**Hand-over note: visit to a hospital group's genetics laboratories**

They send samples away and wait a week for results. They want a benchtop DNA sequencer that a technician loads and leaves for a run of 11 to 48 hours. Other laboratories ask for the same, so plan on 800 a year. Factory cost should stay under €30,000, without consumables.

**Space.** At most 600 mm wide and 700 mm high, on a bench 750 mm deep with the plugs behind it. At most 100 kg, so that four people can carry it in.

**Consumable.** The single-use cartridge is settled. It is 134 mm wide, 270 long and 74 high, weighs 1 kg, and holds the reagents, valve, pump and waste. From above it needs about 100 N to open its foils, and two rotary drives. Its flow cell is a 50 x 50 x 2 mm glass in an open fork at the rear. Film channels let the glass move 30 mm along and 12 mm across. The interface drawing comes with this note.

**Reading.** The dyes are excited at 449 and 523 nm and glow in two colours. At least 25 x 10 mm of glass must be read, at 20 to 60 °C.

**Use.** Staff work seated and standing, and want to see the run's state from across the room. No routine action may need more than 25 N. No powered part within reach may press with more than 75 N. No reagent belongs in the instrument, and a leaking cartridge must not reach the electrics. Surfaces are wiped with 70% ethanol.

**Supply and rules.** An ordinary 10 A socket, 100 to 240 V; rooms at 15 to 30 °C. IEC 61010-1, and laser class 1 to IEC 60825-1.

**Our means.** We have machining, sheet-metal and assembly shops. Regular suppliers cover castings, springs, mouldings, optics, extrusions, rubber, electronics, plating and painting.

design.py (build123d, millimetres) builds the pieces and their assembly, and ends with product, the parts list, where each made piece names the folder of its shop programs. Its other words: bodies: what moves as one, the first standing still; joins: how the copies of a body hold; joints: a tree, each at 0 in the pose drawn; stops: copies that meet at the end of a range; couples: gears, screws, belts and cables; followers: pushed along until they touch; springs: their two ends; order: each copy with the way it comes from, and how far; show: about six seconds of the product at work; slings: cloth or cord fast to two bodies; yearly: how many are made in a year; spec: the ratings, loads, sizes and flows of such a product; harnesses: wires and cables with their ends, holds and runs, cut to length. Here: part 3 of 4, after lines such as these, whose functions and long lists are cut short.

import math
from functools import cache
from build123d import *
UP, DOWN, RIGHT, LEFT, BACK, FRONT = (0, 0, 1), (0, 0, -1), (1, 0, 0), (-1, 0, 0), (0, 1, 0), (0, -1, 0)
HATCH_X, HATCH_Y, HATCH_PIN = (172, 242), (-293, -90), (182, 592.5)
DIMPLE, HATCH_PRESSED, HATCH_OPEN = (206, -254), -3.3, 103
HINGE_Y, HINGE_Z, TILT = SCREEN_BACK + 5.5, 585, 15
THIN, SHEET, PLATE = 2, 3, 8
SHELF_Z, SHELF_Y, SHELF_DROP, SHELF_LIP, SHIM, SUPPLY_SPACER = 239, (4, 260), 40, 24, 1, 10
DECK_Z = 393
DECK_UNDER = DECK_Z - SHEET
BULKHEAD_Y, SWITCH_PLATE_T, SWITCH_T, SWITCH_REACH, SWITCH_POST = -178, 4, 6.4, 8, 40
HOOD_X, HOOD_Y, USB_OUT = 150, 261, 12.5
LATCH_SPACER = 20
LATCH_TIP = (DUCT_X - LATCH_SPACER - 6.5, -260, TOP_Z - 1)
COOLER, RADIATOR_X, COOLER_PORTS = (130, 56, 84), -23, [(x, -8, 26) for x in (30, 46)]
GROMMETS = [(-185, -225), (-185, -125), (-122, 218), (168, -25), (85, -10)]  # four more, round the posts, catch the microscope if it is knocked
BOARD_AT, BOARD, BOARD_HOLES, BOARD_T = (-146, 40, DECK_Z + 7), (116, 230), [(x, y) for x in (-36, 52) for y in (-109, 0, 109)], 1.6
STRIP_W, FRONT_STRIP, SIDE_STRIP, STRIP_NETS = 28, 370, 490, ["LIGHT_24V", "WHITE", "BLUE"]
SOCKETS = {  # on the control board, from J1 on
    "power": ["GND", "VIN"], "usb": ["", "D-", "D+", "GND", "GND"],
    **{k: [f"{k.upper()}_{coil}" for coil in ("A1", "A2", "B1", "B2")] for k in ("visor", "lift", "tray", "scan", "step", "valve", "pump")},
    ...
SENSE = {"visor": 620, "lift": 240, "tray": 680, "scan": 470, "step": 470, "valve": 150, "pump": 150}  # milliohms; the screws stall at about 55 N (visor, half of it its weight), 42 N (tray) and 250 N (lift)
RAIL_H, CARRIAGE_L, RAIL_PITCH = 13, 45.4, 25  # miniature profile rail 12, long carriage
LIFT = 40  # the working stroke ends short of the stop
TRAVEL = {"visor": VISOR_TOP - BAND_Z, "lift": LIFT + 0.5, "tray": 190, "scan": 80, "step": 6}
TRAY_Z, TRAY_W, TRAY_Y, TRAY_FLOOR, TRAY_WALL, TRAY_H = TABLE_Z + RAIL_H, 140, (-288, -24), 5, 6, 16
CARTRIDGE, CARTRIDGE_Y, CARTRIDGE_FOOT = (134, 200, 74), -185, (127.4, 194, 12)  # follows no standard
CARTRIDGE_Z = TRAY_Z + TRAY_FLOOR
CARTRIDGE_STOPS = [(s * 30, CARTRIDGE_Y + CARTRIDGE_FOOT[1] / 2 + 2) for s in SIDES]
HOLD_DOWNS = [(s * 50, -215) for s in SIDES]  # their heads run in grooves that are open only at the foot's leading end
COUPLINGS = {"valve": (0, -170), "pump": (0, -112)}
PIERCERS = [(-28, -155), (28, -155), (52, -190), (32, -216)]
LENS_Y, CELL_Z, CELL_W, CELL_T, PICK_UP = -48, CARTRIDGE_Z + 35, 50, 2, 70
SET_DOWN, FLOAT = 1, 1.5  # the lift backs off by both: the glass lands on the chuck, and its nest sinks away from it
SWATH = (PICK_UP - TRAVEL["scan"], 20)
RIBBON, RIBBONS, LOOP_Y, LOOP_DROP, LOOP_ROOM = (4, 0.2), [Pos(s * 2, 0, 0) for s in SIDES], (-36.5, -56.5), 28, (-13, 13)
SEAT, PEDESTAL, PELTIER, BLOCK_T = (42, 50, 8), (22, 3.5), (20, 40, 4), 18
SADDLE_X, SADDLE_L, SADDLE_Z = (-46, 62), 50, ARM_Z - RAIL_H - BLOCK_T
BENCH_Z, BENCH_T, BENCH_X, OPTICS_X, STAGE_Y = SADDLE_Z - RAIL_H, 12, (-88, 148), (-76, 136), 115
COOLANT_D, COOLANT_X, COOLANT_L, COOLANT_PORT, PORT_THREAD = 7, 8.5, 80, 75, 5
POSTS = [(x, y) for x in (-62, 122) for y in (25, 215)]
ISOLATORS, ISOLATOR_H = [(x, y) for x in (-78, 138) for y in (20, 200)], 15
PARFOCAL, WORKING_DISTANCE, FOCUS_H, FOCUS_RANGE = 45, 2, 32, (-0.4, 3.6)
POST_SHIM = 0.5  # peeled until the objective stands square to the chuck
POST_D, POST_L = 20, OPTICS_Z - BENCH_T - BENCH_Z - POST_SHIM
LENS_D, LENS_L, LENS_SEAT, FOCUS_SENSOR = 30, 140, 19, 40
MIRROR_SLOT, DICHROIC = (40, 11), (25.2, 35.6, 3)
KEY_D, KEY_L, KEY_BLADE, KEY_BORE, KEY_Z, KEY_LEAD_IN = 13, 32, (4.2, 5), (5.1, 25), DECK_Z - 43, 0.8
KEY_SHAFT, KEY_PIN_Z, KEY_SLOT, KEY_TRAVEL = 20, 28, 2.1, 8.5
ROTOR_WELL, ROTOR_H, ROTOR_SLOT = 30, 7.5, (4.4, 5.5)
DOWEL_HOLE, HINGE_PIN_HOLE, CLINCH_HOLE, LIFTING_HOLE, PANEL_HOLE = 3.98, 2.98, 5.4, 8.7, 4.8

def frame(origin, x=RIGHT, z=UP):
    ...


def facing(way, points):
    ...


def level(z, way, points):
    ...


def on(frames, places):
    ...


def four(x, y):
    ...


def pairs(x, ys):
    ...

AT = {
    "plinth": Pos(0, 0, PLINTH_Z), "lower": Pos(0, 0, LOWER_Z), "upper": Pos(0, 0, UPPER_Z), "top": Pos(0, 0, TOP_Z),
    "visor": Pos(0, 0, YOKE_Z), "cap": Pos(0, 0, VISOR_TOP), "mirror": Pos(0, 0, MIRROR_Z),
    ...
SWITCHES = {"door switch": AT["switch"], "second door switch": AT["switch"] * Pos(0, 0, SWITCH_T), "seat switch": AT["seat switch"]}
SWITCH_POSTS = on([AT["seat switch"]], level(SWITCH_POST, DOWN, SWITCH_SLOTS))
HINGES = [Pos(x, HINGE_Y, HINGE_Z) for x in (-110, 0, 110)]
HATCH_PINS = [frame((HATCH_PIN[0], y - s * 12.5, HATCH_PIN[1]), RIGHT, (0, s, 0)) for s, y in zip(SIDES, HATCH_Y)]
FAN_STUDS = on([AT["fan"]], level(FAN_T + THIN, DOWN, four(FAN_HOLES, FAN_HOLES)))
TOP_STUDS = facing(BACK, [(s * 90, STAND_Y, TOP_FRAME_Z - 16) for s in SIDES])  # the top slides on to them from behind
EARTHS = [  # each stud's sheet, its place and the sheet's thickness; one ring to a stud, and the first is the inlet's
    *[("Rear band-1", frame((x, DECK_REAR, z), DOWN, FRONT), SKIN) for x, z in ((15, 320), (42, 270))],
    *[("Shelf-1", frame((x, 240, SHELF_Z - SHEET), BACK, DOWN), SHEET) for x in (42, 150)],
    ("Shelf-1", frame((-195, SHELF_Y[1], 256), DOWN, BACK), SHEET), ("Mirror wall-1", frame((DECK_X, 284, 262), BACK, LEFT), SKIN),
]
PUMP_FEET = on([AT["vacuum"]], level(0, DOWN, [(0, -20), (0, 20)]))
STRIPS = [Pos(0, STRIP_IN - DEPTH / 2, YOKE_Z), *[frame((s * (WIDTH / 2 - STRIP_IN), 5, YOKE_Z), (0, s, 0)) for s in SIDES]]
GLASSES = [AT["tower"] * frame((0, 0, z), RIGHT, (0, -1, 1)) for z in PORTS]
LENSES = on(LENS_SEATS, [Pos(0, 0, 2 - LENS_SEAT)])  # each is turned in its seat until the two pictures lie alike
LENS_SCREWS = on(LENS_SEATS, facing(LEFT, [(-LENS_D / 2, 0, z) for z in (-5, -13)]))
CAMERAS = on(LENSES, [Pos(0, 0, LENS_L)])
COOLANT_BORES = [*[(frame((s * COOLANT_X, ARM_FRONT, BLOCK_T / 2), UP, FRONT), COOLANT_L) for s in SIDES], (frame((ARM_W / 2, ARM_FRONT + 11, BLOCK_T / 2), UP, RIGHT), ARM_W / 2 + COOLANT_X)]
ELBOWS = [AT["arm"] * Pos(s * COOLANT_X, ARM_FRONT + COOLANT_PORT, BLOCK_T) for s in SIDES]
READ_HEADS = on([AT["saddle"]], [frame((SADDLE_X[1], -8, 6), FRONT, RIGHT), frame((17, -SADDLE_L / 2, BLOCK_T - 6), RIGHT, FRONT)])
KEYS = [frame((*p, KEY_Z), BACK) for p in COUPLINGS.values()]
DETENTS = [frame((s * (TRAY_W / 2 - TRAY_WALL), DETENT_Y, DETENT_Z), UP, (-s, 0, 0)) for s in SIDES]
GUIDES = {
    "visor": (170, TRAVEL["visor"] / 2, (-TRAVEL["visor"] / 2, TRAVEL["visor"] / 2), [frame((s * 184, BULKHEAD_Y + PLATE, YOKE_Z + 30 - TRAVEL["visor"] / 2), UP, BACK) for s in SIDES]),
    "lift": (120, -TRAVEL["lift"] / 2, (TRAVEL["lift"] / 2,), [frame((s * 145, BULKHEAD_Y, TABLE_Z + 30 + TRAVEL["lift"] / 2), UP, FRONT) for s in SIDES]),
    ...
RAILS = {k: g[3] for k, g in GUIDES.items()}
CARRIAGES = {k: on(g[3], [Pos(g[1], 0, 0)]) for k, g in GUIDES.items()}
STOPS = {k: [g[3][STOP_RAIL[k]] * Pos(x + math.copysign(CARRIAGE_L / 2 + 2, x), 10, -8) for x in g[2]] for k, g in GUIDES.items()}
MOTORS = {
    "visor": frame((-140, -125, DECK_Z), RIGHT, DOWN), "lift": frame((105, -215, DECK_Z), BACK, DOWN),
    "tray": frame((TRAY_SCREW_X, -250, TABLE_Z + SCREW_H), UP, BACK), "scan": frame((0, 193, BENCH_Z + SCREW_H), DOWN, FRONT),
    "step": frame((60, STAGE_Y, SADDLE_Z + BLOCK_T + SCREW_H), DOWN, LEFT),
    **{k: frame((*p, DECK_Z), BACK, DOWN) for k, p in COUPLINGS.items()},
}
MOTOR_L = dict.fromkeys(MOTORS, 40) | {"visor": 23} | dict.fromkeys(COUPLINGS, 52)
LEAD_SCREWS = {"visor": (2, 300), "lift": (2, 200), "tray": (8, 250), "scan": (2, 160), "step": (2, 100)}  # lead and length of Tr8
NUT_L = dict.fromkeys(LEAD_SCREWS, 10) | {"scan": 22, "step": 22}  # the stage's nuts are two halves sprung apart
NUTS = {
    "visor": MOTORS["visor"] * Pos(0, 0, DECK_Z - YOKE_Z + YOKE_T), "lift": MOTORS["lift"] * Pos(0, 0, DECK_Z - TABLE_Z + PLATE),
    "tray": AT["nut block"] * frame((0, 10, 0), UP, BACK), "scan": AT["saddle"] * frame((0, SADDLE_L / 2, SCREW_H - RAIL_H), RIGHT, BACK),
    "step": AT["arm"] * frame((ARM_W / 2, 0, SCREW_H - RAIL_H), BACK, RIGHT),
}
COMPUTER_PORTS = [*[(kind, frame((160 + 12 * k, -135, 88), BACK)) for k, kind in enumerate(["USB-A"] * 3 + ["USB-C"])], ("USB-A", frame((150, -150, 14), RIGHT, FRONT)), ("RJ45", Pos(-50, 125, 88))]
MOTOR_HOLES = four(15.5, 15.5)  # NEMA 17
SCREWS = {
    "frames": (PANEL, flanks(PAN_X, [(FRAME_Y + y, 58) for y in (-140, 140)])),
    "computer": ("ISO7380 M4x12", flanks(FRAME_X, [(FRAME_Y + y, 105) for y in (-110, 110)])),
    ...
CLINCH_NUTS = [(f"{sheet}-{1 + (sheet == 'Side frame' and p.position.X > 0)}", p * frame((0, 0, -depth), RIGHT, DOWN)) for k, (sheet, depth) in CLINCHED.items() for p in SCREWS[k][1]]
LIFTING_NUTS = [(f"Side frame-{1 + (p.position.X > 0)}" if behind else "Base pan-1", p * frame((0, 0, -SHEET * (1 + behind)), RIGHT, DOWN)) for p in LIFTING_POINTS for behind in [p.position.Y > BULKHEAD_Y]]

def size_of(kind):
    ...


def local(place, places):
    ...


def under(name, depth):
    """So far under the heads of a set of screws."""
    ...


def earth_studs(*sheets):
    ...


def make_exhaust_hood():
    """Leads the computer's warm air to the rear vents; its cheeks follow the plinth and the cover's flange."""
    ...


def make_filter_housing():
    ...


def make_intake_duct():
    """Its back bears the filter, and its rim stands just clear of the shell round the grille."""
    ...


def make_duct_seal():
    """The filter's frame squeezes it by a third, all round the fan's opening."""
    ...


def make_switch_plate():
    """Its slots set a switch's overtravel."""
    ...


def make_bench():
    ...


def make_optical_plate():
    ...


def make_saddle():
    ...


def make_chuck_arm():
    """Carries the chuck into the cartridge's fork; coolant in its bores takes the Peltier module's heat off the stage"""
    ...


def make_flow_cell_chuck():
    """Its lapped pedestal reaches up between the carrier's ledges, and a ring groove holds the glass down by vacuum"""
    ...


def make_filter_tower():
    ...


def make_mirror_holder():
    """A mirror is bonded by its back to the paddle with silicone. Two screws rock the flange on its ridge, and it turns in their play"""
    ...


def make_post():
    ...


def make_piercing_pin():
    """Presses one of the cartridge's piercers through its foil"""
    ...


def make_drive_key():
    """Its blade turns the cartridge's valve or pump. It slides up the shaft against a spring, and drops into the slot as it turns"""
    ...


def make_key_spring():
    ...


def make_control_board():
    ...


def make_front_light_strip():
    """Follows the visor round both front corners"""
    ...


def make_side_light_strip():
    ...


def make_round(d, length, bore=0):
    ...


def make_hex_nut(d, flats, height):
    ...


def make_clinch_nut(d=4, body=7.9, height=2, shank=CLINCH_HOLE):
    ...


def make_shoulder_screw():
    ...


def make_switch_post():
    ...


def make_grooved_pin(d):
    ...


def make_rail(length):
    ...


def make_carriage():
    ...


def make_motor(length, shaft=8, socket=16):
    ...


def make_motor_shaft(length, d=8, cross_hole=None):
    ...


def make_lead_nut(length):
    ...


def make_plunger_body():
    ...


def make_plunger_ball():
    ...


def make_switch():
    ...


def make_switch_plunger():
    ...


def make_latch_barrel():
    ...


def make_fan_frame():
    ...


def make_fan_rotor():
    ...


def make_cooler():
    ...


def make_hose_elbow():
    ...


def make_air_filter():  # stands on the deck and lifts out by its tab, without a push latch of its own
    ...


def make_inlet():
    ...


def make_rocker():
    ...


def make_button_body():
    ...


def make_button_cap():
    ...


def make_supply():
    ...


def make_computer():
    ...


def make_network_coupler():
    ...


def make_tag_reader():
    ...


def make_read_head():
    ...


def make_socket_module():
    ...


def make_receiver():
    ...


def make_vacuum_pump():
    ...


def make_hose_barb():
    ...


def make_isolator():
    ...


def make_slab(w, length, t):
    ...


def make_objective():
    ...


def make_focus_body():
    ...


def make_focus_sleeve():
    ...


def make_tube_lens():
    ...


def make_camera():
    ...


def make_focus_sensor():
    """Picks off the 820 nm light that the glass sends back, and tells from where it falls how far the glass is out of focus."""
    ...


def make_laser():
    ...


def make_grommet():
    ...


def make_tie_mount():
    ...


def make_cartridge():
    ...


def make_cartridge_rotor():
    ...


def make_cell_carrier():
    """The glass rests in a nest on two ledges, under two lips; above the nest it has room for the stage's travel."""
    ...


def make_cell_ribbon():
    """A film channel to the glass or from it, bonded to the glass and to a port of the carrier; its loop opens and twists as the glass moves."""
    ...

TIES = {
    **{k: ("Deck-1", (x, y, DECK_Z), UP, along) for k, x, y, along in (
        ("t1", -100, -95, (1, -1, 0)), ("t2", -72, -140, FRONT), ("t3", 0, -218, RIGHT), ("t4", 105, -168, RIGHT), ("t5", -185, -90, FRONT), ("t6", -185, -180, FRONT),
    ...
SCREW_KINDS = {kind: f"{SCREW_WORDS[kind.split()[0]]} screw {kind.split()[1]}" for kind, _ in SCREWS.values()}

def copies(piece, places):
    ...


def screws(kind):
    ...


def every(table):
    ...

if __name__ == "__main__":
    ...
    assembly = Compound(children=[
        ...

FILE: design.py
        *copies(make_rail(GUIDES["visor"][0]), RAILS["visor"]),  # Visor rail
        *copies(make_rail(GUIDES["lift"][0]), RAILS["lift"]),  # Lift rail
        *copies(make_rail(GUIDES["tray"][0]), RAILS["tray"]),  # Tray rail
        *copies(make_rail(GUIDES["scan"][0]), RAILS["scan"]),  # Scan rail
        *copies(make_rail(GUIDES["step"][0]), RAILS["step"]),  # Step rail
        *copies(make_carriage(), CARRIAGES["visor"]),  # Visor carriage
        *copies(make_carriage(), CARRIAGES["lift"]),  # Lift carriage
        *copies(make_carriage(), CARRIAGES["tray"]),  # Tray carriage
        *copies(make_carriage(), CARRIAGES["scan"]),  # Scan carriage
        *copies(make_carriage(), CARRIAGES["step"]),  # Step carriage
        *copies(make_round(4, 16), every(STOPS)),  # Stop pin
        *copies(make_grooved_pin(4), level(TRAY_Z, UP, CARTRIDGE_STOPS)),  # Cartridge stop
        *copies(make_shoulder_screw(), level(CARTRIDGE_Z, UP, HOLD_DOWNS)),  # Hold-down screw
        MOTORS["visor"] * make_motor(MOTOR_L["visor"]),  # Visor motor-1
        MOTORS["lift"] * make_motor(MOTOR_L["lift"]),  # Lift motor-1
        MOTORS["tray"] * make_motor(MOTOR_L["tray"]),  # Tray motor-1
        MOTORS["scan"] * make_motor(MOTOR_L["scan"]),  # Scan motor-1
        MOTORS["step"] * make_motor(MOTOR_L["step"]),  # Step motor-1
        MOTORS["visor"] * make_motor_shaft(LEAD_SCREWS["visor"][1]),  # Visor lead screw-1
        MOTORS["lift"] * make_motor_shaft(LEAD_SCREWS["lift"][1]),  # Lift lead screw-1
        MOTORS["tray"] * make_motor_shaft(LEAD_SCREWS["tray"][1]),  # Tray lead screw-1
        MOTORS["scan"] * make_motor_shaft(LEAD_SCREWS["scan"][1]),  # Scan lead screw-1
        MOTORS["step"] * make_motor_shaft(LEAD_SCREWS["step"][1]),  # Step lead screw-1
        NUTS["visor"] * make_lead_nut(NUT_L["visor"]),  # Visor nut-1
        NUTS["lift"] * make_lead_nut(NUT_L["lift"]),  # Lift nut-1
        NUTS["tray"] * make_lead_nut(NUT_L["tray"]),  # Tray nut-1
        NUTS["scan"] * make_lead_nut(NUT_L["scan"]),  # Scan nut-1
        NUTS["step"] * make_lead_nut(NUT_L["step"]),  # Step nut-1
        *copies(make_motor(MOTOR_L["valve"], 5, 22), [MOTORS[k] for k in COUPLINGS]),  # Key motor
        *copies(make_motor_shaft(KEY_SHAFT, 5, DECK_Z - KEY_Z - KEY_PIN_Z), [MOTORS[k] for k in COUPLINGS]),  # Key motor shaft
        *copies(make_drive_key(), KEYS),  # Drive key
        *copies(make_key_spring(), on(KEYS, [Pos(0, 0, KEY_L - KEY_BORE[1])])),  # Key spring
        *copies(make_round(2, 12), on(KEYS, facing(RIGHT, [(-6, 0, KEY_PIN_Z)]))),  # Key pin
        *copies(make_piercing_pin(), level(DECK_UNDER, DOWN, PIERCERS)),  # Piercing pin
        *copies(make_plunger_body(), DETENTS),  # Detent body
        *copies(make_plunger_ball(), DETENTS),  # Detent ball
        *copies(make_switch_plate(), [AT["switch"], AT["seat switch"]]),  # Switch plate
        *copies(make_switch(), list(SWITCHES.values())[:2]),  # Door switch
        *copies(make_switch_plunger(), list(SWITCHES.values())[:2]),  # Door switch plunger
        AT["seat switch"] * make_switch(),  # Seat switch-1
        AT["seat switch"] * make_switch_plunger(),  # Seat switch plunger-1
        *copies(make_switch_post(), SWITCH_POSTS),  # Switch post
        AT["reader"] * make_tag_reader(),  # Tag reader-1
        *copies(make_isolator(), level(SHELF_Z, UP, ISOLATORS) + PUMP_FEET),  # Isolator
        *copies(make_round(9, 0.5, 4.3), level(BENCH_Z, UP, ISOLATORS)),  # Wave washer
        AT["bench"] * make_bench(),  # Bench-1
        *copies(make_post(), level(BENCH_Z, UP, POSTS)),  # Post
        *copies(make_round(POST_D, POST_SHIM, 6.4), level(BENCH_Z + POST_L, UP, POSTS)),  # Post shim
        AT["saddle"] * make_saddle(),  # Saddle-1
        *copies(make_read_head(), READ_HEADS),  # Read head
        Pos(SADDLE_X[1] + 4, READ_HEADS[0].position.Y - TRAVEL["scan"] / 2, BENCH_Z) * make_slab(6, TRAVEL["scan"] + 20, 0.3),  # Scan scale-1
        READ_HEADS[1] * frame((0, RAIL_H + 6, 4), RIGHT, FRONT) * make_slab(2 * TRAVEL["step"] + 6, 6, 0.3),  # Step scale-1
        AT["arm"] * make_chuck_arm(),  # Chuck arm-1
        *copies(make_round(COOLANT_D + 0.03, -7), [AT["arm"] * mouth for mouth, _ in COOLANT_BORES]),  # Bore plug
        *copies(make_hose_elbow(), ELBOWS),  # Hose elbow
        AT["cooler"] * make_cooler(),  # Cooler-1
        AT["peltier"] * make_slab(*PELTIER),  # Peltier module-1
        AT["seat"] * make_flow_cell_chuck(),  # Flow cell chuck-1
        *copies(make_round(7, 0.5, 3.2), under("seat", 1)),  # Insulating washer
        *copies(make_round(7, 0.5, 3.2), under("seat", 0.5)),  # Chuck wave washer
        AT["thermistor"] * make_round(2.4, -10),  # Thermistor-1
        AT["barb"] * make_hose_barb(),  # Hose barb-1
        AT["vacuum"] * make_vacuum_pump(),  # Vacuum pump-1
        AT["optics"] * make_optical_plate(),  # Optical plate-1
        AT["tower"] * make_filter_tower(),  # Filter tower-1
        *copies(make_mirror_holder(), GLASSES),  # Mirror holder
        GLASSES[0] * make_slab(*DICHROIC),  # Laser dichroic-1
        GLASSES[1] * make_slab(*DICHROIC),  # Colour dichroic-1
        GLASSES[2] * make_slab(*DICHROIC),  # Fold mirror-1
        AT["objective"] * make_focus_body(),  # Focus drive-1
        AT["objective"] * make_focus_sleeve(),  # Focus sleeve-1
        AT["objective"] * make_objective(),  # Objective-1
        *copies(make_tube_lens(), LENSES),  # Tube lens
        *copies(make_round(4, -6), on(LENS_SCREWS, [Pos(0, 0, 5.98)])),  # Set screw
        *copies(make_camera(), CAMERAS),  # Camera
        AT["sensor"] * make_focus_sensor(),  # Focus sensor-1
        AT["laser"] * make_laser(),  # Laser engine-1
        AT["housing"] * make_filter_housing(),  # Filter housing-1
        AT["duct"] * make_intake_duct(),  # Intake duct-1
        AT["seal"] * make_duct_seal(),  # Duct seal-1
        AT["fan"] * make_fan_frame(),  # Fan frame-1
        AT["fan"] * make_fan_rotor(),  # Fan rotor-1
        AT["filter"] * make_air_filter(),  # Air filter-1
        AT["latch"] * make_latch_barrel(),  # Latch barrel-1
        *copies(make_round(6, LATCH_SPACER, 3.2), under("latch", 2.5 + LATCH_SPACER)),  # Latch spacer
        Pos(*LATCH_TIP) * make_round(6.5, -28),  # Latch plunger-1
        Pos(*LATCH_TIP) * make_round(15, 1),  # Latch strike-1
        *copies(make_grooved_pin(3), HATCH_PINS),  # Hatch pin
        AT["hood"] * make_exhaust_hood(),  # Exhaust hood-1
        AT["computer"] * make_computer(),  # Computer-1
        AT["supply"] * make_supply(),  # Power supply-1
        *copies(make_round(8, SUPPLY_SPACER, 4.3), under("supply", SHEET + SUPPLY_SPACER)),  # Supply spacer
        AT["network"] * make_network_coupler(),  # Network coupler-1
        AT["inlet"] * make_inlet(),  # Mains inlet-1
        AT["inlet"] * Location((0, 14, 2), (0, -9, 0)) * make_rocker(),  # Mains rocker-1
        *copies(make_round(4, 12), earth_studs()),  # Earth stud
        *copies(make_round(8, 0.8, 4.3), [place for _, place, _ in EARTHS]),  # Toothed washer
        *copies(make_hex_nut(4, 7, 5), [place * Pos(0, 0, 1.6) for _, place, _ in EARTHS]),  # Earth nut
        AT["button"] * make_button_body(),  # Power button body-1
        AT["button"] * make_button_cap(),  # Power button cap-1
        AT["sockets"] * make_socket_module(),  # USB module-1
        AT["sockets"] * Pos(14, 0, USB_OUT) * make_receiver(),  # Keyboard receiver-1
        AT["board"] * make_control_board(),  # Control board-1
        *copies(make_round(4.2, 10, 3), on([AT["board"]], level(-10, UP, BOARD_HOLES))),  # Standoff
        STRIPS[0] * make_front_light_strip(),  # Front light strip-1
        *copies(make_side_light_strip(), STRIPS[1:]),  # Side light strip
        *copies(make_grommet(), level(DECK_Z, UP, GROMMETS + POSTS)),  # Grommet
        *copies(make_tie_mount(), [frame(at, along, out) for _, at, out, along in TIES.values()]),  # Tie mount
        AT["cartridge"] * make_cartridge(),  # Cartridge-1
        *copies(make_cartridge_rotor(), level(CARTRIDGE_Z + CARTRIDGE[2] - ROTOR_WELL, UP, COUPLINGS.values())),  # Cartridge rotor
        AT["cell"] * make_cell_carrier(),  # Flow cell carrier-1
        AT["cell"] * make_slab(CELL_W, CELL_W, CELL_T),  # Flow cell glass-1
        AT["cell"] * RIBBONS[0] * make_cell_ribbon(),  # Flow cell ribbon-1
        AT["cell"] * RIBBONS[1] * make_cell_ribbon(),  # Waste ribbon-1
        *copies(make_clinch_nut(), [place for _, place in CLINCH_NUTS]),  # Clinch nut
        *copies(make_clinch_nut(6, 11, 4, LIFTING_HOLE), [place for _, place in LIFTING_NUTS]),  # Lifting nut
        *copies(make_round(4, 12), FAN_STUDS + TOP_STUDS),  # Stud
        *copies(make_hex_nut(4, 7, 5), on(FAN_STUDS, [Pos(0, 0, 6)]) + level(SHELF_Z - SHEET, DOWN, ISOLATORS)),  # Lock nut
        *screws("ISO4762 M2x10"),  # Cap screw M2x10
        *screws("ISO4762 M2x16"),  # Cap screw M2x16
        *screws("ISO4762 M3x8"),  # Cap screw M3x8
        *screws("ISO4762 M3x10"),  # Cap screw M3x10
        *screws("ISO4762 M3x12"),  # Cap screw M3x12
        *screws("ISO4762 M3x25"),  # Cap screw M3x25
        *screws("ISO4762 M4x20"),  # Cap screw M4x20
        *screws("ISO4762 M4x25"),  # Cap screw M4x25
        *screws("ISO4762 M6x25"),  # Cap screw M6x25
        *screws("ISO7380 M3x6"),  # Button screw M3x6
        *screws("ISO7380 M3x8"),  # Button screw M3x8
        *screws("ISO7380 M3x12"),  # Button screw M3x12
        *screws("ISO7380 M4x6"),  # Button screw M4x6
        *screws("ISO7380 M4x8"),  # Button screw M4x8
        *screws("ISO7380 M4x12"),  # Button screw M4x12
        *screws("ISO7380 M4x16"),  # Button screw M4x16
        *screws("ISO7380-2 M4x8"),  # Flange screw M4x8
        *screws("ISO7380-2 M4x12"),  # Flange screw M4x12
        *screws("HEXFLANGE M4x8"),  # Hexagon flange screw M4x8
        *screws("ISO10642 M4x10"),  # Countersunk screw M4x10
        *screws("TAPPING 2.9x9.5"),  # Tapping screw 2.9x9.5
        *screws("TAPPING 3.5x9.5"),  # Tapping screw 3.5x9.5
        *screws("TAPPING 3.5x13"),  # Tapping screw 3.5x13
    ])


# The product: pieces, joints, wiring and order of assembly

def point(place, *p):
    return [round(v, 2) for v in (place * Pos(*p)).position]


def way(place, v):
    return [round(b - a, 3) for a, b in zip(place.position, (place * Pos(*v)).position)]


def named(piece, count, first=1):
    return [f"{piece}-{k}" for k in range(first, first + count)]


def screw_names(*sets):
    found = []
    for name in sets:
        kind, places = SCREWS[name]
        before = list(SCREWS.values())[:list(SCREWS).index(name)]
        found += named(SCREW_KINDS[kind], len(places), 1 + sum(len(p) for k, p in before if k == kind))
    return found


def tie_names(*hosts):
    return [f"Tie mount-{k}" for k, tie in enumerate(TIES.values(), 1) if tie[0] in hosts]


def clinch_names(sheet):
    return [f"Clinch nut-{k}" for k, nut in enumerate(CLINCH_NUTS, 1) if nut[0] == sheet]


def made(material, finish, *names):
    return {n: {"folder": n.lower().replace(" ", "_"), "material": material, "finish": finish} for n in names}


def unit(name, material, finish, grams, threads=(), **more):
    return {"bought": name, "material": material, "finish": finish, "grams": grams, **({"threads": list(threads)} if threads else {}), **more}


def thread(d, pitch, z0, z1, points=((0, 0),), male=False):
    return [{"male": male, "d": d, "pitch": pitch, "from": [x, y, z0], "to": [x, y, z1]} for x, y in points]


def screw_threads(name, depth, gap=0):
    """The M4 holes in a unit that is screwed to a sheet."""
    return [{"male": False, "d": 4, "pitch": 0.7, "from": point(p, 0, 0, -SHEET - gap), "to": point(p, 0, 0, -depth)} for p in local(AT[name], SCREWS[name][1])]


def motor_amps(k):
    """The most that a driver gives through its sense resistors."""
    return round(325 / (SENSE[k] + 20) / math.sqrt(2), 2)

def axis_pieces(k):
    lead, length = LEAD_SCREWS[k]
    rated, torque, grams = MOTOR_RATINGS[MOTOR_L[k]]
    motor = f"NEMA 17 x {MOTOR_L[k]} linear stepper {rated} A {torque / 1000} N m, screw Tr8 x {lead}, {length} long"
    rail = f"profile rail and carriage miniature 12, long, {GUIDES[k][0]} long, 3.72 kN"
    return {
        f"{k.title()} motor": unit(motor, "steel", "black paint", grams, thread(3, 0.5, 0, -4.5, MOTOR_HOLES)),
        f"{k.title()} lead screw": unit(motor, "stainless steel 304", "rolled steel", length / 3, thread(8, 2, 3, length, male=True)),
        f"{k.title()} nut": unit(f"{'preloaded anti-backlash ' * (k in ('scan', 'step'))}flanged lead screw nut Tr8 x {lead}", "brass", "brass", 14, thread(8, 2, -NUT_L[k], 5)),
        f"{k.title()} rail": unit(rail, "bearing steel", "ground steel", 0.65 * GUIDES[k][0]),
        f"{k.title()} carriage": unit(rail, "bearing steel", "ground steel", 54, thread(3, 0.5, RAIL_H, RAIL_H - 3.5, four(10, 10))),
    }


MOTOR_RATINGS = {23: (1, 130, 130), 40: (1.7, 420, 274)}  # by length: amps, N mm and grams
SILVER, BLACK, ALLOY = "#b4b7bb paint", "black plastic", "aluminium 6061-T6"
HINGE, KEY_MOTOR = "friction hinge 40 wide, torque 1.2 N m", "NEMA 17 stepper with absolute magnetic encoder, 1.7 A 0.42 N m, shaft 5 with cross hole"
DETENT, SWITCH = "ball plunger M4 x 9, slot, steel, 4 to 9 N", "door interlock microswitch 5 A, pin plunger 1.5 N, solder tags"
FAN, LATCH, SEAT_SWITCH = "axial fan 120 x 120 x 25, 24 V, 135 m3/h", "screw-on magnetic push latch 54 x 34, 14 mm travel, 6 N", "microswitch, gold contacts, pin plunger 0.5 N, solder tags"
INLET, BUTTON = "IEC appliance inlet with switch and fuse, C14, 10 A, snap-in, 1.5 mm", "bar push button 10 x 44, momentary, snap-in, 4 N"
FOCUS, KIT, CELL = "closed-loop voice coil objective focus drive M25, 4 mm, with 20 nm encoder and servo, 24 V 5 W", "single-use reagent cartridge with valve, pump and waste", "patterned flow cell in its carrier"
PIECES = {
    **made("PC-ABS V0", SILVER, "Plinth", "Rear plinth", "Lower shell", "Lower rear cover", "Upper left shell", "Upper right shell", "Upper rear cover", "Top cover", "Filter hatch", "Screen bezel"),
    **made("PC-ABS V0", "#9a9a96 plastic", "Visor cap", "Port frame"),
    **made("PC", "opal white plastic", "Visor"),
    **made("HDPE", "white plastic", "Drip pan"),
    **made("stainless steel 304", "polished stainless steel", "Mirror wall", "Rear band"),
    **made("galvanised steel DX51D", "zinc steel", "Base pan", "Side frame", "Shelf", "Deck", "Screen plate", "Screen stand", "Screen stay", "Top frame", "Filter housing", "Intake duct", "Exhaust hood", "Hinge keeper"),
    **made(ALLOY, "anodised aluminium", "Bulkhead", "Visor yoke", "Lift table"),
    **made("aluminium tooling plate", "aluminium", "Bench", "Optical plate"),
    **made(ALLOY, "black anodised aluminium", "Saddle", "Chuck arm", "Flow cell chuck", "Filter tower", "Mirror holder", "Post"),
    **made(ALLOY, "aluminium", "Carriage angle", "Motor mount", "Nut block", "Switch plate"),
    **made("aluminium 6063-T6", "anodised aluminium", "Tray"),
    **made("acetal (POM)", "white plastic", "Screw steady"),
    **made("stainless steel 303", "stainless steel", "Drive key", "Piercing pin"),
    **made("stainless steel 304", "stainless steel", "Key spring"),
    **made("foam", "black foam", "Duct seal"),  # soft polyurethane, 4 kPa when squeezed by a third, so that the filter slides past it
    **made("FR4", "green", "Control board"),
    **made("FR4", "white", "Front light strip", "Side light strip"),  # coated with clear silicone, and their plugs too once they are in
    **{name: piece for k in GUIDES for name, piece in axis_pieces(k).items()},
    **{name: unit(f"{name.lower()}, with nylon patch", "zinc steel", "zinc steel", 1.6, thread(4, 0.7, 0, -size_of(kind)[1], male=True)) if "lange" in name else {"bought": kind} for kind, name in SCREW_KINDS.items()},
    "Stop pin": unit("hardened dowel pin 4 m6 x 16, steel, ISO 8734", "hardened steel, 60 HRC", "ground steel", 1.6),
    "Cartridge stop": unit("grooved pin 4 x 16, stainless, ISO 8741", "stainless steel 303", "stainless steel", 1.6),
    "Hatch pin": unit("grooved pin 3 x 16, stainless, ISO 8741", "stainless steel 303", "stainless steel", 0.9),
    "Set screw": {"bought": "ISO4026 M4x6"}, "Foot nut": {"bought": "ISO4032 M8"}, "Lock nut": {"bought": "ISO10511 M4"},
    "Clinch nut": {"bought": "CLINCH M4"}, "Stud": {"bought": "STUD M4x12"}, "Wave washer": {"bought": "DIN137 M4"},
    "Earth nut": {"bought": "ISO10511 M4"}, "Standoff": {"bought": "STANDOFF M3x10"}, "Screen bumper": {"bought": "FOOT 10x3"}, "Lifting nut": {"bought": "CLINCH M6"},
    "Insulating washer": {"bought": "NYLON M3"}, "Chuck wave washer": {"bought": "DIN137 M3"}, "Key pin": {"bought": "ISO2338 2x12"},
    "Earth stud": unit("self-clinching stud M4 x 12, hardened, for stainless and steel sheet", "stainless steel 420", "stainless steel", 1.3, thread(4, 0.7, 2, 12, male=True)),
    "Hold-down screw": unit("shoulder screw 5 x 6, M4, stainless", "stainless steel 303", "stainless steel", 3.4, thread(4, 0.7, -2, -8, male=True)),
    "Switch post": unit("hexagon pillar M4 x 40, male and female, brass", "brass", "nickel", 14, thread(4, 0.7, 0, -8, male=True) + thread(4, 0.7, SWITCH_POST, SWITCH_POST - 10)),
    "Supply spacer": unit("aluminium round spacer M4 x 10, plain, outside 8", "aluminium", "aluminium", 1),
    "Latch spacer": unit("aluminium round spacer M3 x 20, plain, outside 6", "aluminium", "aluminium", 1.1),
    "Shim": unit("slotted shim 16 x 16 x 1, for M4", "stainless steel 304", "stainless steel", 1.7),
    "Post shim": unit("laminated shim washer 6.4 x 20 x 0.5, peels in layers of 0.025", "stainless steel 304", "stainless steel", 1.1),
    "Bore plug": unit("expander sealing plug 7 x 7", "aluminium", "aluminium", 0.8),
    "Foot": unit("rubber foot with stud 30 x 15, M8 x 20, 40 kg", "zinc steel", "black rubber", 26, thread(8, 1.25, 0, 20, male=True)),
    "Touch display": unit("15.6 inch touch display module, USB-C, 10 W", "glass", "#e6f4fb plastic", 850),
    "Hinge fixed leaf": unit(HINGE, "zinc die-cast", "black paint", 38), "Hinge moving leaf": unit(HINGE, "zinc die-cast", "black paint", 27),
    "Key motor": unit(KEY_MOTOR, "steel", "black paint", 274, thread(3, 0.5, 0, -4.5, MOTOR_HOLES)), "Key motor shaft": unit(KEY_MOTOR, "stainless steel 303", "ground steel", 4),
    "Detent body": unit(DETENT, "mild steel", "blackened steel", 0.7, thread(4, 0.7, -9, 0, male=True)), "Detent ball": unit(DETENT, "hardened steel", "steel", 0.06),
    "Door switch": unit(SWITCH, "pbt", BLACK, 1.6), "Door switch plunger": unit(SWITCH, "pbt", "red plastic", 0.02),
    "Seat switch": unit(SEAT_SWITCH, "pbt", BLACK, 1.6), "Seat switch plunger": unit(SEAT_SWITCH, "pbt", "red plastic", 0.02),
    "Tag reader": unit("RFID reader module with aerial, 13.56 MHz, serial, 3.3 V", "abs", BLACK, 8, thread(3, 0.5, 0, 4, pairs(14, (0,)))),
    "Read head": unit("absolute linear encoder read head, 0.1 um, SSI, 3.3 V", "aluminium", "black paint", 12),
    "Scan scale": unit("self-adhesive encoder tape 6 x 100", "stainless steel 304", "stainless steel", 1.4),
    "Step scale": unit("self-adhesive encoder tape 6 x 18", "stainless steel 304", "stainless steel", 0.3),
    "Isolator": unit("rubber buffer mount 15 x 15 M4, stud 10 mm and tapped hole", "zinc steel", "black rubber", 7.6, thread(4, 0.7, 0, -10, male=True) + thread(4, 0.7, 15, 11)),
    "Peltier module": unit("Peltier module 20 x 40 x 4, 24 V 36 W, with thermal fuse", "ceramic", "white plastic", 14),
    "Thermistor": unit("thermistor probe 2.4 x 10, 10 k", "stainless steel 304", "stainless steel", 0.3),
    "Cooler": unit("liquid cooler with pump, tank, 80 mm radiator and fan, 24 V 8 W, 0.3 l/min at 20 kPa", "aluminium", "black paint", 520, screw_threads("cooler", 10)),
    "Hose elbow": unit("swivel hose barb elbow M6 for 2.5 mm bore, with sealing ring", "stainless steel 303", "stainless steel", 5, thread(6, 1, 0, -4, male=True)),
    "Hose barb": unit("hose barb M3 for 2.5 mm bore", "stainless steel 303", "stainless steel", 1, thread(3, 0.5, 0, -3.5, male=True)),
    "Vacuum pump": unit("miniature diaphragm vacuum pump with vent valve and vacuum switch, 24 V 6 W, -60 kPa", "aluminium", BLACK, 150, thread(4, 0.7, 0, 11, [(0, -20), (0, 20)])),
    "Laser dichroic": unit("multiband dichroic 25.2 x 35.6 x 3, reflects 449, 523 and 820 nm", "glass", "clear", 6),
    "Colour dichroic": unit("longpass dichroic 25.2 x 35.6 x 3, 520 nm", "glass", "clear", 6),
    "Fold mirror": unit("front surface mirror 25.2 x 35.6 x 3", "glass", "chrome", 6),
    "Focus drive": unit(FOCUS, "aluminium", "black paint", 160, thread(4, 0.7, FOCUS_H, FOCUS_H - 10, pairs(29, (0,)))),
    "Focus sleeve": unit(FOCUS, "aluminium", "aluminium", 35, thread(25, 0.75, 0, 6)),
    "Objective": unit("microscope objective 20x 0.75, M25, parfocal 45, working distance 2", "brass", "chrome", 160, thread(25, 0.75, 0, 4.5, male=True)),
    "Tube lens": unit("tube lens f 200 with emission filter, barrel 30, C-mount", "aluminium", "black paint", 120, thread(25.4, 0.794, LENS_L, LENS_L + 4, male=True)),
    "Camera": unit("monochrome CMOS camera 20 MP, C-mount, USB 3, trigger input, 3 W", "aluminium", "blue paint", 90, thread(25.4, 0.794, 0, 8)),
    "Focus sensor": unit("autofocus sensor for 820 nm, with pick-off plate and position detector, 3.3 V", "aluminium", "black paint", 150),
    "Laser engine": unit("laser engine 449, 523 and 820 nm with fringe projector and heat sink, 24 V 30 W", "aluminium", "black paint", 1100),
    "Fan frame": unit(FAN, "pbt", BLACK, 102), "Fan rotor": unit(FAN, "pbt", BLACK, 70),
    "Air filter": unit("pleated air filter cartridge 143 x 182 x 29", "polyester", "dark grey plastic", 90),
    "Latch barrel": unit(LATCH, "abs", "grey plastic", 7.9), "Latch plunger": unit(LATCH, "pom", "white plastic", 2.1),
    "Latch strike": unit("strike plate 15 x 1, as it comes with the push latch", "zinc steel", "zinc steel", 1.3),
    "Toothed washer": unit("toothed lock washer DIN 6798 A 4.3", "zinc steel", "zinc steel", 0.2),
    "Computer": unit("2U short-depth computer with FPGA card, fans, Ethernet and powered USB-C DisplayPort, 24 V 360 W", "steel", "zinc steel", 9000, screw_threads("computer", 14, SHIM)),
    "Network coupler": unit("RJ45 panel coupler, right-angled, snap-in, 1.5 mm", "pbt", BLACK, 9),
    "Power supply": unit("enclosed power supply 24 V 600 W, 25 A, 225 x 124 x 41", "aluminium", "aluminium", 980, thread(4, 0.7, 0, 4, four(75, 25))),
    "Mains inlet": unit(INLET, "pa6", BLACK, 27), "Mains rocker": unit(INLET, "pc", BLACK, 1.5),
    "Power button body": unit(BUTTON, "pc", "chrome", 5), "Power button cap": unit(BUTTON, "pc", "chrome", 2),
    "USB module": unit("panel USB hub module, four USB-A", "pbt", "dark grey plastic", 45, thread(3, 0.5, 0, -6, [(-50, 0), (-13, 0)])),
    "Keyboard receiver": unit("wireless keyboard receiver, USB-A", "abs", BLACK, 4),
    "Grommet": unit("rubber grommet 30 x 25 for 3 mm sheet", "rubber", "black rubber", 3),
    "Tie mount": unit("adhesive cable tie mount 13 x 13", "pa6", "white plastic", 0.4),
    "Cartridge": unit(KIT, "PP", "white plastic", 1000), "Cartridge rotor": unit(KIT, "PP", "white plastic", 3),
    "Flow cell carrier": unit(CELL, "PC", "white plastic", 35, prop=True), "Flow cell glass": unit(CELL, "glass", "clear", 12, prop=True),
    **dict.fromkeys(("Flow cell ribbon", "Waste ribbon"), unit(CELL, "PET", "clear", 0.1, prop=True, flexible=True)),
}

BODIES = {
    "frame": [],
    "visor": ["Visor-1", "Visor cap-1", "Visor yoke-1", "Visor nut-1", "Front light strip-1", *named("Side light strip", 2), *named("Visor carriage", 2), *named("Carriage angle", 2),
              *tie_names("Visor yoke-1"), *screw_names("visor", "visor nut", "visor carriages", "visor angles")],
    "lift": ["Lift table-1", "Lift nut-1", "Tray motor-1", "Motor mount-1", "Screw steady-1", *named("Lift carriage", 2), *named("Carriage angle", 2, 3), *named("Tray rail", 2),
             *named("Stop pin", 2, 4), *named("Switch post", 2), "Switch plate-2", "Seat switch-1", *tie_names("Tray motor-1", "Lift table-1"),
             *screw_names("lift nut", "lift carriages", "lift angles", "tray rails", "tray motor", "tray mount", "seat switch", "seat switch plate")],
    "tray": ["Tray-1", "Nut block-1", "Tray nut-1", *named("Tray carriage", 2), *named("Detent body", 2), *named("Cartridge stop", 2), *named("Hold-down screw", 2),
             *screw_names("tray carriages", "tray nut", "nut block")],
    "scan": ["Saddle-1", "Scan nut-1", "Step rail-1", "Step motor-1", "Motor mount-3", *named("Scan carriage", 2), *named("Stop pin", 2, 8), *named("Read head", 2), *tie_names("Step motor-1"),
             *screw_names("scan carriages", "scan nut", "step rails", "step motor", "step mount", "read heads")],
    "step": ["Chuck arm-1", "Step nut-1", "Step carriage-1", "Peltier module-1", "Flow cell chuck-1", "Hose barb-1", "Thermistor-1", "Step scale-1", *named("Bore plug", 3), *named("Hose elbow", 2),
             *named("Insulating washer", 2), *named("Chuck wave washer", 2), *tie_names("Chuck arm-1"), *screw_names("step carriages", "step nut", "seat")],
    **{k + " screw": [f"{k.title()} lead screw-1"] for k in GUIDES},
    **{k + " key": [f"Key motor shaft-{n}", f"Key pin-{n}", f"Key spring-{n}"] for n, k in enumerate(COUPLINGS, 1)},
    **{k + " blade": [f"Drive key-{n}"] for n, k in enumerate(COUPLINGS, 1)},
    **{k: [f"Cartridge rotor-{n}"] for n, k in enumerate(COUPLINGS, 1)},
    "screen": ["Screen bezel-1", "Touch display-1", "Screen plate-1", "Screen stay-1", *named("Hinge moving leaf", 3), *named("Screen bumper", 2),
               *clinch_names("Screen plate-1"), *screw_names("bezel", "hinge leaves", "stay")],
    "focus": ["Focus sleeve-1", "Objective-1"], "hatch": ["Filter hatch-1", "Latch strike-1", *named("Hatch pin", 2)],
    "filter": ["Air filter-1"], "fan": ["Fan rotor-1"],
    "hatch latch": ["Latch plunger-1"], "left detent": ["Detent ball-1"], "right detent": ["Detent ball-2"],
    "door switch": ["Door switch plunger-1"], "second door switch": ["Door switch plunger-2"], "seat switch": ["Seat switch plunger-1"], "rocker": ["Mains rocker-1"], "button": ["Power button cap-1"],
    "cartridge": ["Cartridge-1"], "flow cell": ["Flow cell carrier-1"], "glass up": ["Flow cell ribbon-1"], "glass along": ["Waste ribbon-1"], "glass": ["Flow cell glass-1"],
}


def joint(name, kind, base, at, axis, span=None, **more):
    return {"name": name, "type": kind, "on": base, "moves": name, "at": list(at), "axis": list(axis), **({"range": list(span)} if span else {}), **more}


def turns(**moves):
    """Millimetres of the driven slides as degrees of their lead screws."""
    return {k + " screw": mm * 360 / LEAD_SCREWS[k][0] for k, mm in moves.items()}


def drive(k, base, axis, start=0, **first):
    after = {"after": turns(**first)} if first else {}
    span = [v * 360 / LEAD_SCREWS[k][0] for v in (start, TRAVEL[k])]
    return [joint(k + " screw", "hinge", base, MOTORS[k].position, -Vector(axis), span, **after), joint(k, "slide", base, CARRIAGES[k][0].position, axis, (start, TRAVEL[k]), **after)]


def stop(name, at, *between):
    return {"joint": name, "at": at, "between": list(between)}


LOADING = turns(visor=TRAVEL["visor"], tray=TRAVEL["tray"])
JOINTS = [
    *drive("visor", "frame", DOWN), *drive("lift", "frame", UP), *drive("tray", "lift", FRONT, visor=TRAVEL["visor"]),
    *drive("scan", "frame", FRONT, lift=LIFT), *drive("step", "scan", RIGHT, -TRAVEL["step"]),
    *[joint(k + " key", "hinge", "frame", MOTORS[k].position, UP) for k in COUPLINGS],
    *[joint(k + " blade", "slide", k + " key", MOTORS[k].position, UP, (0, KEY_TRAVEL)) for k in COUPLINGS],
    joint("focus", "slide", "frame", AT["objective"].position, UP, FOCUS_RANGE, holds_by=["Focus drive-1", "Focus sleeve-1"]),  # its servo holds it, on the focus sensor's signal
    joint("screen", "hinge", "frame", HINGES[0].position, LEFT, (0, TILT), holds_by=["Hinge fixed leaf-1", "Hinge moving leaf-1"]),
    joint("hatch", "hinge", "frame", (HATCH_PIN[0], HATCH_Y[0], HATCH_PIN[1]), FRONT, (HATCH_PRESSED, HATCH_OPEN)),
    joint("hatch latch", "slide", "frame", AT["latch"].position, UP, (-1.8, 14)),
    joint("filter", "slide", "frame", AT["filter"].position, UP, (0, 210), comes_out=True, after={"hatch": HATCH_OPEN}, holds_by=["Duct seal-1", "Air filter-1"]),
    joint("fan", "hinge", "frame", AT["fan"].position, RIGHT),
    *[joint(k, "slide", "lift" if k == "seat switch" else "frame", point(s, -2.5, SWITCH_REACH, 3.2), way(s, BACK), (0, 0.9)) for k, s in SWITCHES.items()],
    joint("rocker", "hinge", "frame", point(AT["inlet"], 0, 14, 2), way(AT["inlet"], BACK), (0, 18)),
    joint("button", "slide", "frame", AT["button"].position, LEFT, (0, 2)),
    joint("left detent", "slide", "tray", DETENTS[0].position, LEFT, (0, 0.8)),
    joint("right detent", "slide", "tray", DETENTS[1].position, RIGHT, (0, 0.8)),
    joint("cartridge", "slide", "tray", AT["cartridge"].position, FRONT, (0, 205), comes_out=True, after=LOADING, holds_by=["Detent ball-1", "Cartridge-1"]),
    joint("flow cell", "slide", "cartridge", AT["cell"].position, BACK, (0, 70), comes_out=True, after=LOADING | {"cartridge": 205}),
    joint("glass up", "slide", "flow cell", AT["cell"].position, UP, (0, FLOAT)),
    joint("glass along", "slide", "glass up", AT["cell"].position, BACK, SWATH, after={"glass up": FLOAT}),
    joint("glass", "slide", "glass along", AT["cell"].position, RIGHT, (-TRAVEL["step"], TRAVEL["step"]), after={"glass up": FLOAT}),
    *[joint(k, "hinge", "cartridge", (*p, CARTRIDGE_Z + 50), UP) for k, p in COUPLINGS.items()],
]
END_STOPS = [
    stop("visor", TRAVEL["visor"], "Visor carriage-1", "Stop pin-1"), stop("visor", 0, "Visor carriage-1", "Stop pin-2"),
    stop("lift", TRAVEL["lift"], "Lift carriage-2", "Stop pin-3"), stop("lift", 0, "Lift table-1", "Bulkhead-1"),
    stop("tray", TRAVEL["tray"], "Tray carriage-2", "Stop pin-4"), stop("tray", 0, "Tray carriage-2", "Stop pin-5"),
    stop("scan", TRAVEL["scan"], "Scan carriage-2", "Stop pin-6"), stop("scan", 0, "Scan carriage-2", "Stop pin-7"),
    stop("step", -TRAVEL["step"], "Step carriage-1", "Stop pin-8"), stop("step", TRAVEL["step"], "Step carriage-1", "Stop pin-9"),
    stop("screen", 0, "Screen bumper-1", "Mirror wall-1"), stop("screen", TILT, "Screen stay-1", "Screen stand-1"),
    stop("hatch", HATCH_PRESSED, "Latch strike-1", "Latch plunger-1"), stop("hatch", HATCH_OPEN, "Filter hatch-1", "Top cover-1"),
    stop("filter", 0, "Air filter-1", "Deck-1"),
    *[stop(k + " blade", at, f"Drive key-{n}", f"Key pin-{n}") for n, k in enumerate(COUPLINGS, 1) for at in (0, KEY_TRAVEL)],
]
PRESS_NUTS, FILMS = {"Clinch nut": CLINCH_NUTS, "Lifting nut": LIFTING_NUTS}, ["Flow cell ribbon-1", "Waste ribbon-1"]
PIN_HOSTS = ["Bulkhead-1"] * 3 + ["Lift table-1"] * 2 + ["Bench-1"] * 2 + ["Saddle-1"] * 2
MIRRORS, LIGHTS = ["Laser dichroic-1", "Colour dichroic-1", "Fold mirror-1"], ["Front light strip-1", *named("Side light strip", 2)]
JOINS = [
    *[[pin, host, "press"] for pin, host in zip(named("Stop pin", 9), PIN_HOSTS)], *[[c, "Tray-1", "press"] for c in named("Cartridge stop", 2)],
    *[[c, "Deck-1", "press"] for c in named("Standoff", 6)],
    *[[f"{nut}-{n}", sheet, "press"] for nut, places in PRESS_NUTS.items() for n, (sheet, _) in enumerate(places, 1)],
    *[[f"Earth stud-{n}", sheet, "press"] for n, (sheet, *_) in enumerate(EARTHS, 1)],
    *[[c, "Filter housing-1", "press"] for c in named("Stud", 4)], *[[c, "Screen stand-1", "press"] for c in named("Stud", 2, 5)],
    *[[c, "Filter hatch-1", "press"] for c in named("Hatch pin", 2)],
    *[[f"Key pin-{n}", f"Key motor shaft-{n}", "press"] for n in (1, 2)], *[[c, "Chuck arm-1", "press"] for c in named("Bore plug", 3)],
    ["Keyboard receiver-1", "USB module-1", "press"],  # held by the socket's springs
    *[[c, "Rear band-1", "snap"] for c in ("Mains inlet-1", "Network coupler-1", "Power button body-1")],
    *[[c, holder, "glue"] for c, holder in zip(MIRRORS, named("Mirror holder", 3))], *[[c, "Visor yoke-1", "glue"] for c in LIGHTS],
    *[[c, "Screen plate-1", "glue"] for c in named("Screen bumper", 2)], ["Duct seal-1", "Filter housing-1", "glue"], ["Latch strike-1", "Filter hatch-1", "glue"],
    *[[c, tie[0], "glue"] for c, tie in zip(named("Tie mount", len(TIES)), TIES.values())],
    ["Visor cap-1", "Visor-1", "glue"], ["Port frame-1", "Mirror wall-1", "glue"], ["Touch display-1", "Screen bezel-1", "glue"],
    ["Thermistor-1", "Flow cell chuck-1", "glue"], ["Scan scale-1", "Bench-1", "glue"], ["Step scale-1", "Chuck arm-1", "glue"],
    *[[c, host, "glue"] for c in FILMS for host in ("Flow cell carrier-1", "Flow cell glass-1")],
    ["Peltier module-1", "Chuck arm-1", "glue"],  # clamped in thermal grease; a bead of silicone seals its edge
]


def end(copy, by, at, out, row, **more):
    return {"on": copy, "by": by, "at": list(at), "out": list(out), "row": list(row), **more}


def tabs(copy, by, place, out, *points):
    pins = {str(k): point(place, *p) for k, p in enumerate(points, 1)}
    return end(copy, by, pins["1"], way(place, out), way(place, RIGHT), pins=pins)


def terminals(*ys):
    return tabs("Power supply-1", "ferrule", AT["supply"] * frame((112.5, 0, 18), BACK, RIGHT), UP, *[(y, 0, 0) for y in ys])


MOTOR_COPIES = {k: f"{k.title()} motor-1" for k in GUIDES} | dict(zip(COUPLINGS, named("Key motor", 2)))
ENDS = {
    **{k + " socket": {"board": "Control board-1", "ref": f"J{n}", **({"keyed": "label"} if k in (*MOTORS, "fan", "cooler", "angles") else {})} for n, k in enumerate(SOCKETS, 1)},
    **{f"{k} strip {n}": {"board": strip, "ref": f"J{n}"} for k, strip in zip(("front", "left", "right"), LIGHTS) for n in (1, 2)},
    **{k: end(MOTOR_COPIES[k], "JST PH 9" if k in COUPLINGS else "JST PH 6", point(m, 0, -21.15, 5.4 - MOTOR_L[k]), way(m, FRONT), way(m, RIGHT)) for k, m in MOTORS.items()},
    **{f"{k} {n}": end(f"Camera-{n}", by, point(c, x, 0, 45), BACK, RIGHT) for n, c in enumerate(CAMERAS, 1) for k, by, x in (("camera", "USB-C", 6), ("shutter", "JST GH 2", -12))},
    **{f"port {n}": end("Computer-1", kind, point(AT["computer"] * p, 0, 0, 0), way(p, UP), way(p, RIGHT)) for n, (kind, p) in enumerate(COMPUTER_PORTS, 1)},
    **{f"head {n}": end(f"Read head-{n}", "lead", point(h, 12, 0, 4), way(h, RIGHT), UP) for n, h in enumerate(READ_HEADS, 1)},
    **{f"elbow {n}": end(f"Hose elbow-{n}", "fitting", point(e, 0, 10, 8), BACK, RIGHT) for n, e in enumerate(ELBOWS, 1)},
    **{f"coolant {n}": end("Cooler-1", "fitting", point(AT["cooler"], *p), FRONT, RIGHT) for n, p in enumerate(COOLER_PORTS, 1)},
    "computer": end("Computer-1", "XT60", point(AT["computer"], -170, 152, 60), BACK, RIGHT),
    "network": end("Network coupler-1", "RJ45", point(AT["network"], 0, -9.5, -23), DOWN, RIGHT),
    "display": end("Touch display-1", "USB-C", point(AT["screen"], 0, 0, 13), BACK, RIGHT),
    "hub": end("USB module-1", "lead", point(AT["sockets"], -10, 0, -20), LEFT, BACK),
    "laser": end("Laser engine-1", "JST XH 7", point(AT["laser"], -35, 38, 20), LEFT, BACK),
    "focus": end("Focus drive-1", "lead", point(AT["objective"], -35, 0, 20), LEFT, BACK),
    "autofocus": end("Focus sensor-1", "lead", point(AT["sensor"], -20, 20, 30), LEFT, BACK),
    "fan": end("Fan frame-1", "lead", point(AT["fan"], 0, -58.5, 0), LEFT, BACK, after="@intake"),
    "cooler": end("Cooler-1", "lead", point(AT["cooler"], 50, 15, COOLER[2] / 2), UP, RIGHT),
    "peltier": end("Peltier module-1", "lead", point(AT["peltier"], 6, PELTIER[1] / 2, 2), BACK, RIGHT),
    "thermistor": end("Thermistor-1", "lead", point(AT["thermistor"], 0, 0, 0), BACK, RIGHT),
    "chuck": end("Hose barb-1", "fitting", point(AT["barb"], 0, 0, 8), BACK, RIGHT),
    "suction": end("Vacuum pump-1", "fitting", point(AT["vacuum"], 0, 15, 42), UP, RIGHT),
    "vacuum": end("Vacuum pump-1", "lead", point(AT["vacuum"], 0, 28, 24), BACK, RIGHT),
    "button": end("Power button body-1", "lead", point(AT["button"], 0, 0, -12), LEFT, UP),
    "reader": end("Tag reader-1", "lead", point(AT["reader"], 20, 0, 3), RIGHT, BACK),
    **{k: tabs(copy, "solder", s, FRONT, (-8, -9.3, 3.2), (0.8, -9.3, 3.2)) for (k, s), copy in zip(SWITCHES.items(), [*named("Door switch", 2), "Seat switch-1"])},
    "inlet": tabs("Mains inlet-1", "spade 4.8", AT["inlet"], DOWN, (-4, 17.5, -32), (4, 17.5, -32)),
    "inlet earth": tabs("Mains inlet-1", "spade 4.8", AT["inlet"], DOWN, (0, -11.5, -32)),
    **{f"stud {n}": end(f"Earth stud-{n}", "ring M4", point(place, 0, 0, 0.8), way(place, RIGHT), way(place, UP), **({"after": after} if after else {}))
       for n, ((_, place, _), after) in enumerate(zip(EARTHS, ("", "", "@rear band", "@wall", "", "")), 1)},
    "supply earth": terminals(-52), "mains": terminals(-42, -32), "output 1": terminals(20, 10), "output 2": terminals(0, -10),
}


def leads(k, size="AWG24", amps=0.3, to=None, ways=range(8)):
    """A wire for each of these ways of the board's socket k, to the pins of a unit in turn."""
    pins = (1, 3, 4, 6) if k in MOTORS else (7, 8, 9) if to in MOTORS else range(1, 9)
    return [[SOCKETS[k][n], f"{k} socket.{n + 1}", f"{to or k}.{pin}", f"{size} {colour}", amps] for n, pin, colour in zip(ways, pins, COLOURS) if any(SOCKETS[k][n:n + 1])]


def coils(*motors):
    return [wire for k in motors for wire in leads(k, "AWG26 flex", motor_amps(k))]


def shared(k, size, amps, each, *units):
    """One socket of the board for several units, each with so many ways."""
    return [wire for n, to in enumerate(units) for wire in leads(k, size, amps, to, range(n * each, (n + 1) * each))]


def link(a, b):
    return [[net, f"{a}.{n}", f"{b}.{n}", f"AWG26 flex {colour}", 0.4] for n, (net, colour) in enumerate(zip(STRIP_NETS, COLOURS), 1)]


def usb(a, b, amps=0.9):
    return {"kind": "USB cable", "d": 4, "from": a, "to": b, "amps": amps}


def hose(a, b):
    return {"kind": "PU hose 4x2.5", "d": 4, "from": a, "to": b}


def harness(name, after, runs, wires=(), cables=()):
    stations = [s for run in runs for s in (run["via"] if "via" in run else run) if isinstance(s, str)]
    lift = 8 if cables else 6
    holds = {k: {"tie": mount, "at": list(Vector(at) + Vector(out) * lift), "along": list(along)} for mount, (k, (_, at, out, along)) in zip(named("Tie mount", len(TIES)), TIES.items()) if k in stations}
    return {"name": name, "after": after, "ends": {k: ENDS[k] for k in stations if k in ENDS}, "holds": holds, "runs": runs, "wires": list(wires), "cables": list(cables)}


def earth(name, stud, *run):
    return harness(name, f"Toothed washer-{stud}", [[f"stud {stud}", *run]], [["PE", f"stud {stud}.1", run[-1] + ".1", "1 mm2 green-yellow"]])


COLOURS = ("red", "black", "blue", "white", "yellow", "orange", "violet")
HARNESSES = [
    harness("Mains", "@rear band", [["inlet", 270, [-60, 250, 315], [-170, 300, 260], "mains"]], [["L", "inlet.1", "mains.1", "1 mm2 brown", 3.3], ["N", "inlet.2", "mains.2", "1 mm2 blue", 3.3]]),
    earth("Earth", 1, 95, "inlet earth"), earth("Band earth", 2, 110, "stud 3"), earth("Supply earth", 5, 55, "supply earth"), earth("Wall earth", 6, 135, [205, 300, 235], "stud 4"),
    harness("Computer supply", "@shelf", [["output 2", 140, [-160, 295, 160], "computer"]],
            [["VIN", "output 2.1", "computer.2", "2.5 mm2 silicone red", 15], ["GND", "output 2.2", "computer.1", "2.5 mm2 silicone black", 15]]),  # XT60: pin 1, at the bevelled end, is minus
    harness("Board supply", "Control board-1", [["output 1", 325, [-123, 285, 250], [-127, 221, 392], "power socket"]],
            [["VIN", "output 1.1", "power socket.2", "2.5 mm2 silicone red", 8], ["GND", "output 1.2", "power socket.1", "2.5 mm2 silicone black", 8]]),
    harness("Visor", "Control board-1", [["visor socket", 80, "visor"]], coils("visor")),
    harness("Deck", "Control board-1", [
        ["lift socket", 80, "t1"], ["valve socket", 130, "t1"], ["pump socket", 125, "t1"], ["fan socket", 135, "t1"], ["angles socket", 125, "t1"], ["t1", 102, "pump"],
        ["t1", 60, "t2", 125, "t3", 95, "lift"], ["t2", 85, "valve"], ["t3", 125, "t4", 88, "fan"]],
        coils("lift", "valve", "pump") + shared("angles", "AWG28", 0.02, 3, *COUPLINGS) + leads("fan")),
    harness("Loader", "Control board-1", [
        ["tray socket", 70, "t5"], ["lights socket", 90, "t5"], ["door socket", 130, "t5"], ["t5", 130, [-183, -125, 390], "b3", 70, "door switch"], ["b3", 70, "second door switch"],
        ["t5", 95, "t6", 125, [-185, -222, 391], "b1", 145, [-150, -222, 305], "m1", 75, [-128, -284, 290], "tray"],
        ["b1", 103, "b4", 80, "b2", 170, [-135, -228, 195], "m2", 55, "left strip 2"], ["m2", 42, "front strip 1"]],
        coils("tray") + shared("door", "AWG24", 1.3, 2, "door switch", "second door switch") + [w for strip in ("left strip 2", "front strip 1") for w in leads("lights", "AWG26 flex", 0.6, strip)]),
    harness("Right light", "@yoke", [["front strip 2", 80, "right strip 1"]], link("front strip 2", "right strip 1")),
    harness("Bay", "Control board-1", [["bay socket", 148, "t10", 120, [85, -10, 391], "u9", 225, [110, -130, 320], "m5", 90, "seat switch"], ["u9", 70, "reader"]],
            shared("bay", "AWG28 flex", 0.1, 4, "reader", "seat switch")),
